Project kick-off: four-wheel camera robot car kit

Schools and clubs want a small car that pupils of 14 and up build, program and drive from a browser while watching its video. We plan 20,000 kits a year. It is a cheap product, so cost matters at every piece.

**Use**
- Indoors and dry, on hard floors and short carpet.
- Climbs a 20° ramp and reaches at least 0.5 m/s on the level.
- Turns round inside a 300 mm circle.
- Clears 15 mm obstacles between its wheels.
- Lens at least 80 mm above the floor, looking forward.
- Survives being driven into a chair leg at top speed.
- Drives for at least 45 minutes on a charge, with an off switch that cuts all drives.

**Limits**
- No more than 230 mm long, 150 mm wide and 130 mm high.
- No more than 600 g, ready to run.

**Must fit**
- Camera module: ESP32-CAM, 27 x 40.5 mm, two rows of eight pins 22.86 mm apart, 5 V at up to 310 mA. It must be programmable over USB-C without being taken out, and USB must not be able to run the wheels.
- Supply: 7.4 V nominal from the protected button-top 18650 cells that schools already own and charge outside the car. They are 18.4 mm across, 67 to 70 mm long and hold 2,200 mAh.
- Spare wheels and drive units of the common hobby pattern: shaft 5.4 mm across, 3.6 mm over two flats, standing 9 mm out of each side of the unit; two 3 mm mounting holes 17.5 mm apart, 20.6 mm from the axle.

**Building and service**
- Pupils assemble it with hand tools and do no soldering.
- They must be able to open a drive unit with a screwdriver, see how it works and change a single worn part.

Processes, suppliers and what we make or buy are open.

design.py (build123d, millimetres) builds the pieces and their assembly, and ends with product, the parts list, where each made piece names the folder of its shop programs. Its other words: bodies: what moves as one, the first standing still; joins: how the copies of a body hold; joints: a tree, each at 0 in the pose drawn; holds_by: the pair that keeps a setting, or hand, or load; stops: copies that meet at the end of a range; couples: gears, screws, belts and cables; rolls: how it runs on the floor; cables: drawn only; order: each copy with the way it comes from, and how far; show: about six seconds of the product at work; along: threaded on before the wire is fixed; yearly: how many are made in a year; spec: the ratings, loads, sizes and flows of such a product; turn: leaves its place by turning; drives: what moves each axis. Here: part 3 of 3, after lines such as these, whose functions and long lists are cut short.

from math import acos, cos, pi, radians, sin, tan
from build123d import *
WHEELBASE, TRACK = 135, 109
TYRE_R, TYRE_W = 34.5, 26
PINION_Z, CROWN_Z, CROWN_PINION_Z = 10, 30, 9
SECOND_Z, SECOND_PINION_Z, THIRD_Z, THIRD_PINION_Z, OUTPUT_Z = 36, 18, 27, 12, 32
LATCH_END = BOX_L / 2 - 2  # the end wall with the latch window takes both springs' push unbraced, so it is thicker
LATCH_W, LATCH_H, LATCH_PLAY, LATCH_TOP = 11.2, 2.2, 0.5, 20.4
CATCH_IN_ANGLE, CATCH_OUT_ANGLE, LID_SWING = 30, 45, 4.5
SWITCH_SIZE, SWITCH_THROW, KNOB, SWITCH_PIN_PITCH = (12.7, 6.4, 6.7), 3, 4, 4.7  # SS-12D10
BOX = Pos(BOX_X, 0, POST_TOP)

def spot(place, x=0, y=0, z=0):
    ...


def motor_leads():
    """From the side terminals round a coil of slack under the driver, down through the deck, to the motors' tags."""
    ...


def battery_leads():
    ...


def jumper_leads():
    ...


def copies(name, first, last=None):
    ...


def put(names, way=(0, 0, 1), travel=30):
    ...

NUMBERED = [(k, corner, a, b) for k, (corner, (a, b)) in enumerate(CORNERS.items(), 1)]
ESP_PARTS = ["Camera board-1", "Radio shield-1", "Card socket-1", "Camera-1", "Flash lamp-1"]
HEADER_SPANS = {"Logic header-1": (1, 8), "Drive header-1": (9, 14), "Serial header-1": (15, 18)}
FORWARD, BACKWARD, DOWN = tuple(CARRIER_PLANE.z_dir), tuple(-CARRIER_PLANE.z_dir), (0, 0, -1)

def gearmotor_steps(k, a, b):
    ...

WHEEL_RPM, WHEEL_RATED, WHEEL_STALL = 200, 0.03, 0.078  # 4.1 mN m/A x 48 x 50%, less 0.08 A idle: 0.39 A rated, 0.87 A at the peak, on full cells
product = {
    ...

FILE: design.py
    "stops": [{"joint": "power switch", "at": at, "between": ["Switch slider-1", "Switch-1"]} for at in (0, SWITCH_THROW)],
    "couples": [{"follows": f"{corner} {follower}", "drive": f"{corner} {driver}", "ratio": ratio, "between": [f"{gear}-{k}", f"{mate}-{k}"]} for k, corner, _, b in NUMBERED
                for follower, driver, ratio, gear, mate in (
                    ("third gear", "wheel", -OUTPUT_Z / THIRD_PINION_Z, "Third gear", "Output shaft"), ("second gear", "third gear", -THIRD_Z / SECOND_PINION_Z, "Second gear", "Third gear"),
                    ("crown gear", "second gear", -SECOND_Z / CROWN_PINION_Z, "Crown gear", "Second gear"), ("rotor", "crown gear", -b * CROWN_Z / PINION_Z, "Motor pinion", "Crown gear"))],
    "drives": [{"joint": f"{corner} wheel", "by": [f"Motor can-{k}", f"Motor rotor-{k}"], "rated": WHEEL_RATED, "peak": WHEEL_STALL, "speed": 6 * WHEEL_RPM, "brake": False} for k, corner, _, _ in NUMBERED],
    "rolls": {"along": [1, 0, 0], "wheels": [[f"{corner} wheel", f"Tyre-{k}"] for k, corner, _, _ in NUMBERED]},
    # Rail: 7.4 V (8.4 V full), 3.6 A at most, from two protected cells (0.3 ohm with contacts and leads) through the slide switch (5 A) to the supply terminal.
    # Motor rail: from there through the driver's resettable fuse, which on the warm board should hold the four motors' rated 1.55 A (to be measured, so near the regulator) and opens at the 3.2 A of all four stalled.
    # Right motors: bridge A (2 A), right terminal, a red and a black lead each. Left motors: bridge B (2 A), left terminal, likewise.
    # Rail: 5 V, 0.5 A from the driver's low-dropout LF50, ahead of the fuse. It needs 5.5 V; a four-motor start leaves 6.1 V of a 7.0 V pack.
    # USB feeds the carrier alone: a transistor there cuts it off from the driver's 5 V.
    # Camera board with its lamp: 5 V by the yellow jumper, ground by the orange one.
    # Bridge inputs IN1 to IN4: IO12, IO13, IO15 and IO14 by the purple, grey, white and black jumpers.
    # There is no brake, encoder or fan; the slide switch is the stop and cuts every drive.
    "cables": motor_leads() + battery_leads() + jumper_leads(),
    # Gears are greased before a case is closed. Motors, terminal plates and switch get their leads and sleeve on the bench, so no iron or hot air comes near the box;
    # the leads' free ends are threaded through and clamped as soon as the parts at both ends are in
    "order": [
        {"put": ["Deck-1"]}, put(copies("Deck screw", 1, 10), DOWN), put(copies("Post", 1, 10)),
        put(copies("Motor bracket", 1, 2), DOWN, 40), put(copies("Bracket screw", 1, 4)), put(copies("M3 nut", 1, 4), DOWN, 35),
        *[step for k, _, a, b in NUMBERED for step in gearmotor_steps(k, a, b)],
        {"group": "cooled chip", "steps": [{"put": ["Heat sink-1"]}, put(copies("Sink pin", 1, 2), DOWN), put("Bridge chip-1", (1, 0, 0)), put("Chip screw-1", (1, 0, 0))]},
        {"group": "driver", "steps": [
            {"put": ["Driver board-1"]}, put(["Regulator-1", "Fuse-1", *copies("Diode", 1, 8)]), put(copies("Capacitor", 1, 2)), put(["Logic header-1", *copies("Header pin", 1, 8)]),
            *[put([body, *copies("Terminal clamp", *span), *copies("Terminal screw", *span)]) for body, span in (("Motor terminal-1", (1, 2)), ("Motor terminal-2", (3, 4)), ("Supply terminal-1", (5, 7)))],
            put("@cooled chip"), put(copies("Enable jumper", 1, 2))]},
        put("@driver"), put("Sink guard-1", travel=45), put(copies("Board screw", 5, 8)),
        {"group": "link", "steps": [{"put": ["Link plate-1"]}, put("Cell spring-2", (0, 1, 0))]},
        {"group": "minus contact", "steps": [{"put": ["Terminal plate-1"]}, put("Cell spring-1", (0, -1, 0))]},
        put("Battery box-1"), put(copies("Board screw", 1, 4)), put(copies("Insulating disc", 1, 4)),
        put("@link"), put("@minus contact"), put("Terminal plate-2"), put(["Switch-1", "Switch slider-1"]), put("Lead sleeve-1"), put(copies("Cell", 1, 2)),
        {"put": ["Battery lid-1"], "turn": {"at": spot(BOX, 0, -LATCH_END - 0.7, LATCH_TOP), "axis": [1, 0, 0], "angle": LID_SWING}, "path": [[0, 2.1, 0], [0, 0, 20]]},
        put("Camera bracket-1"), put(copies("Deck screw", 11, 12)),
        {"group": "carrier", "steps": [
            {"put": ["Carrier board-1"]}, put(["USB socket-1", *copies("Button", 1, 2), "Serial bridge-1", "USB transistor-1", "Diode-9"], FORWARD), put(copies("Camera socket", 1, 2), FORWARD),
            *[put([strip, *copies("Header pin", *HEADER_SPANS[strip])], BACKWARD) for strip in ("Drive header-1", "Serial header-1")]]},
        put("@carrier", FORWARD), put(copies("Carrier screw", 1, 4), FORWARD), put(copies("M2 nut", 1, 4), BACKWARD, 8), put(ESP_PARTS, FORWARD),
        *[put(plug) for plug in copies("Socket plug", 1, 4)], *[put(plug, BACKWARD, 10) for plug in copies("Socket plug", 5, 10)], put(copies("Pin plug", 1, 2), (1, 0, 0), 10),
        *[step for k, _, _, b in NUMBERED for step in (
            {"group": f"wheel {k}", "steps": [{"put": [f"Rim-{k}"]}, put(f"Tyre-{k}", (0, b, 0))]}, put(f"@wheel {k}", (0, b, 0)))],
    ],
    "show": [
        {"move": {"power switch": SWITCH_THROW}, "seconds": 0.4}, {"move": {"roll": 220}, "seconds": 1.7}, {"light": True, "seconds": 0.6},
        {"move": {"roll": -80}, "seconds": 2.1}, {"move": {"roll": 0}, "seconds": 0.9}, {"move": {"power switch": 0}, "seconds": 0.4},
    ],
    "spec": {"size": [WHEELBASE + 2 * TYRE_R, TRACK + TYRE_W, 116], "grams": 540, "volts": 7.4},
}
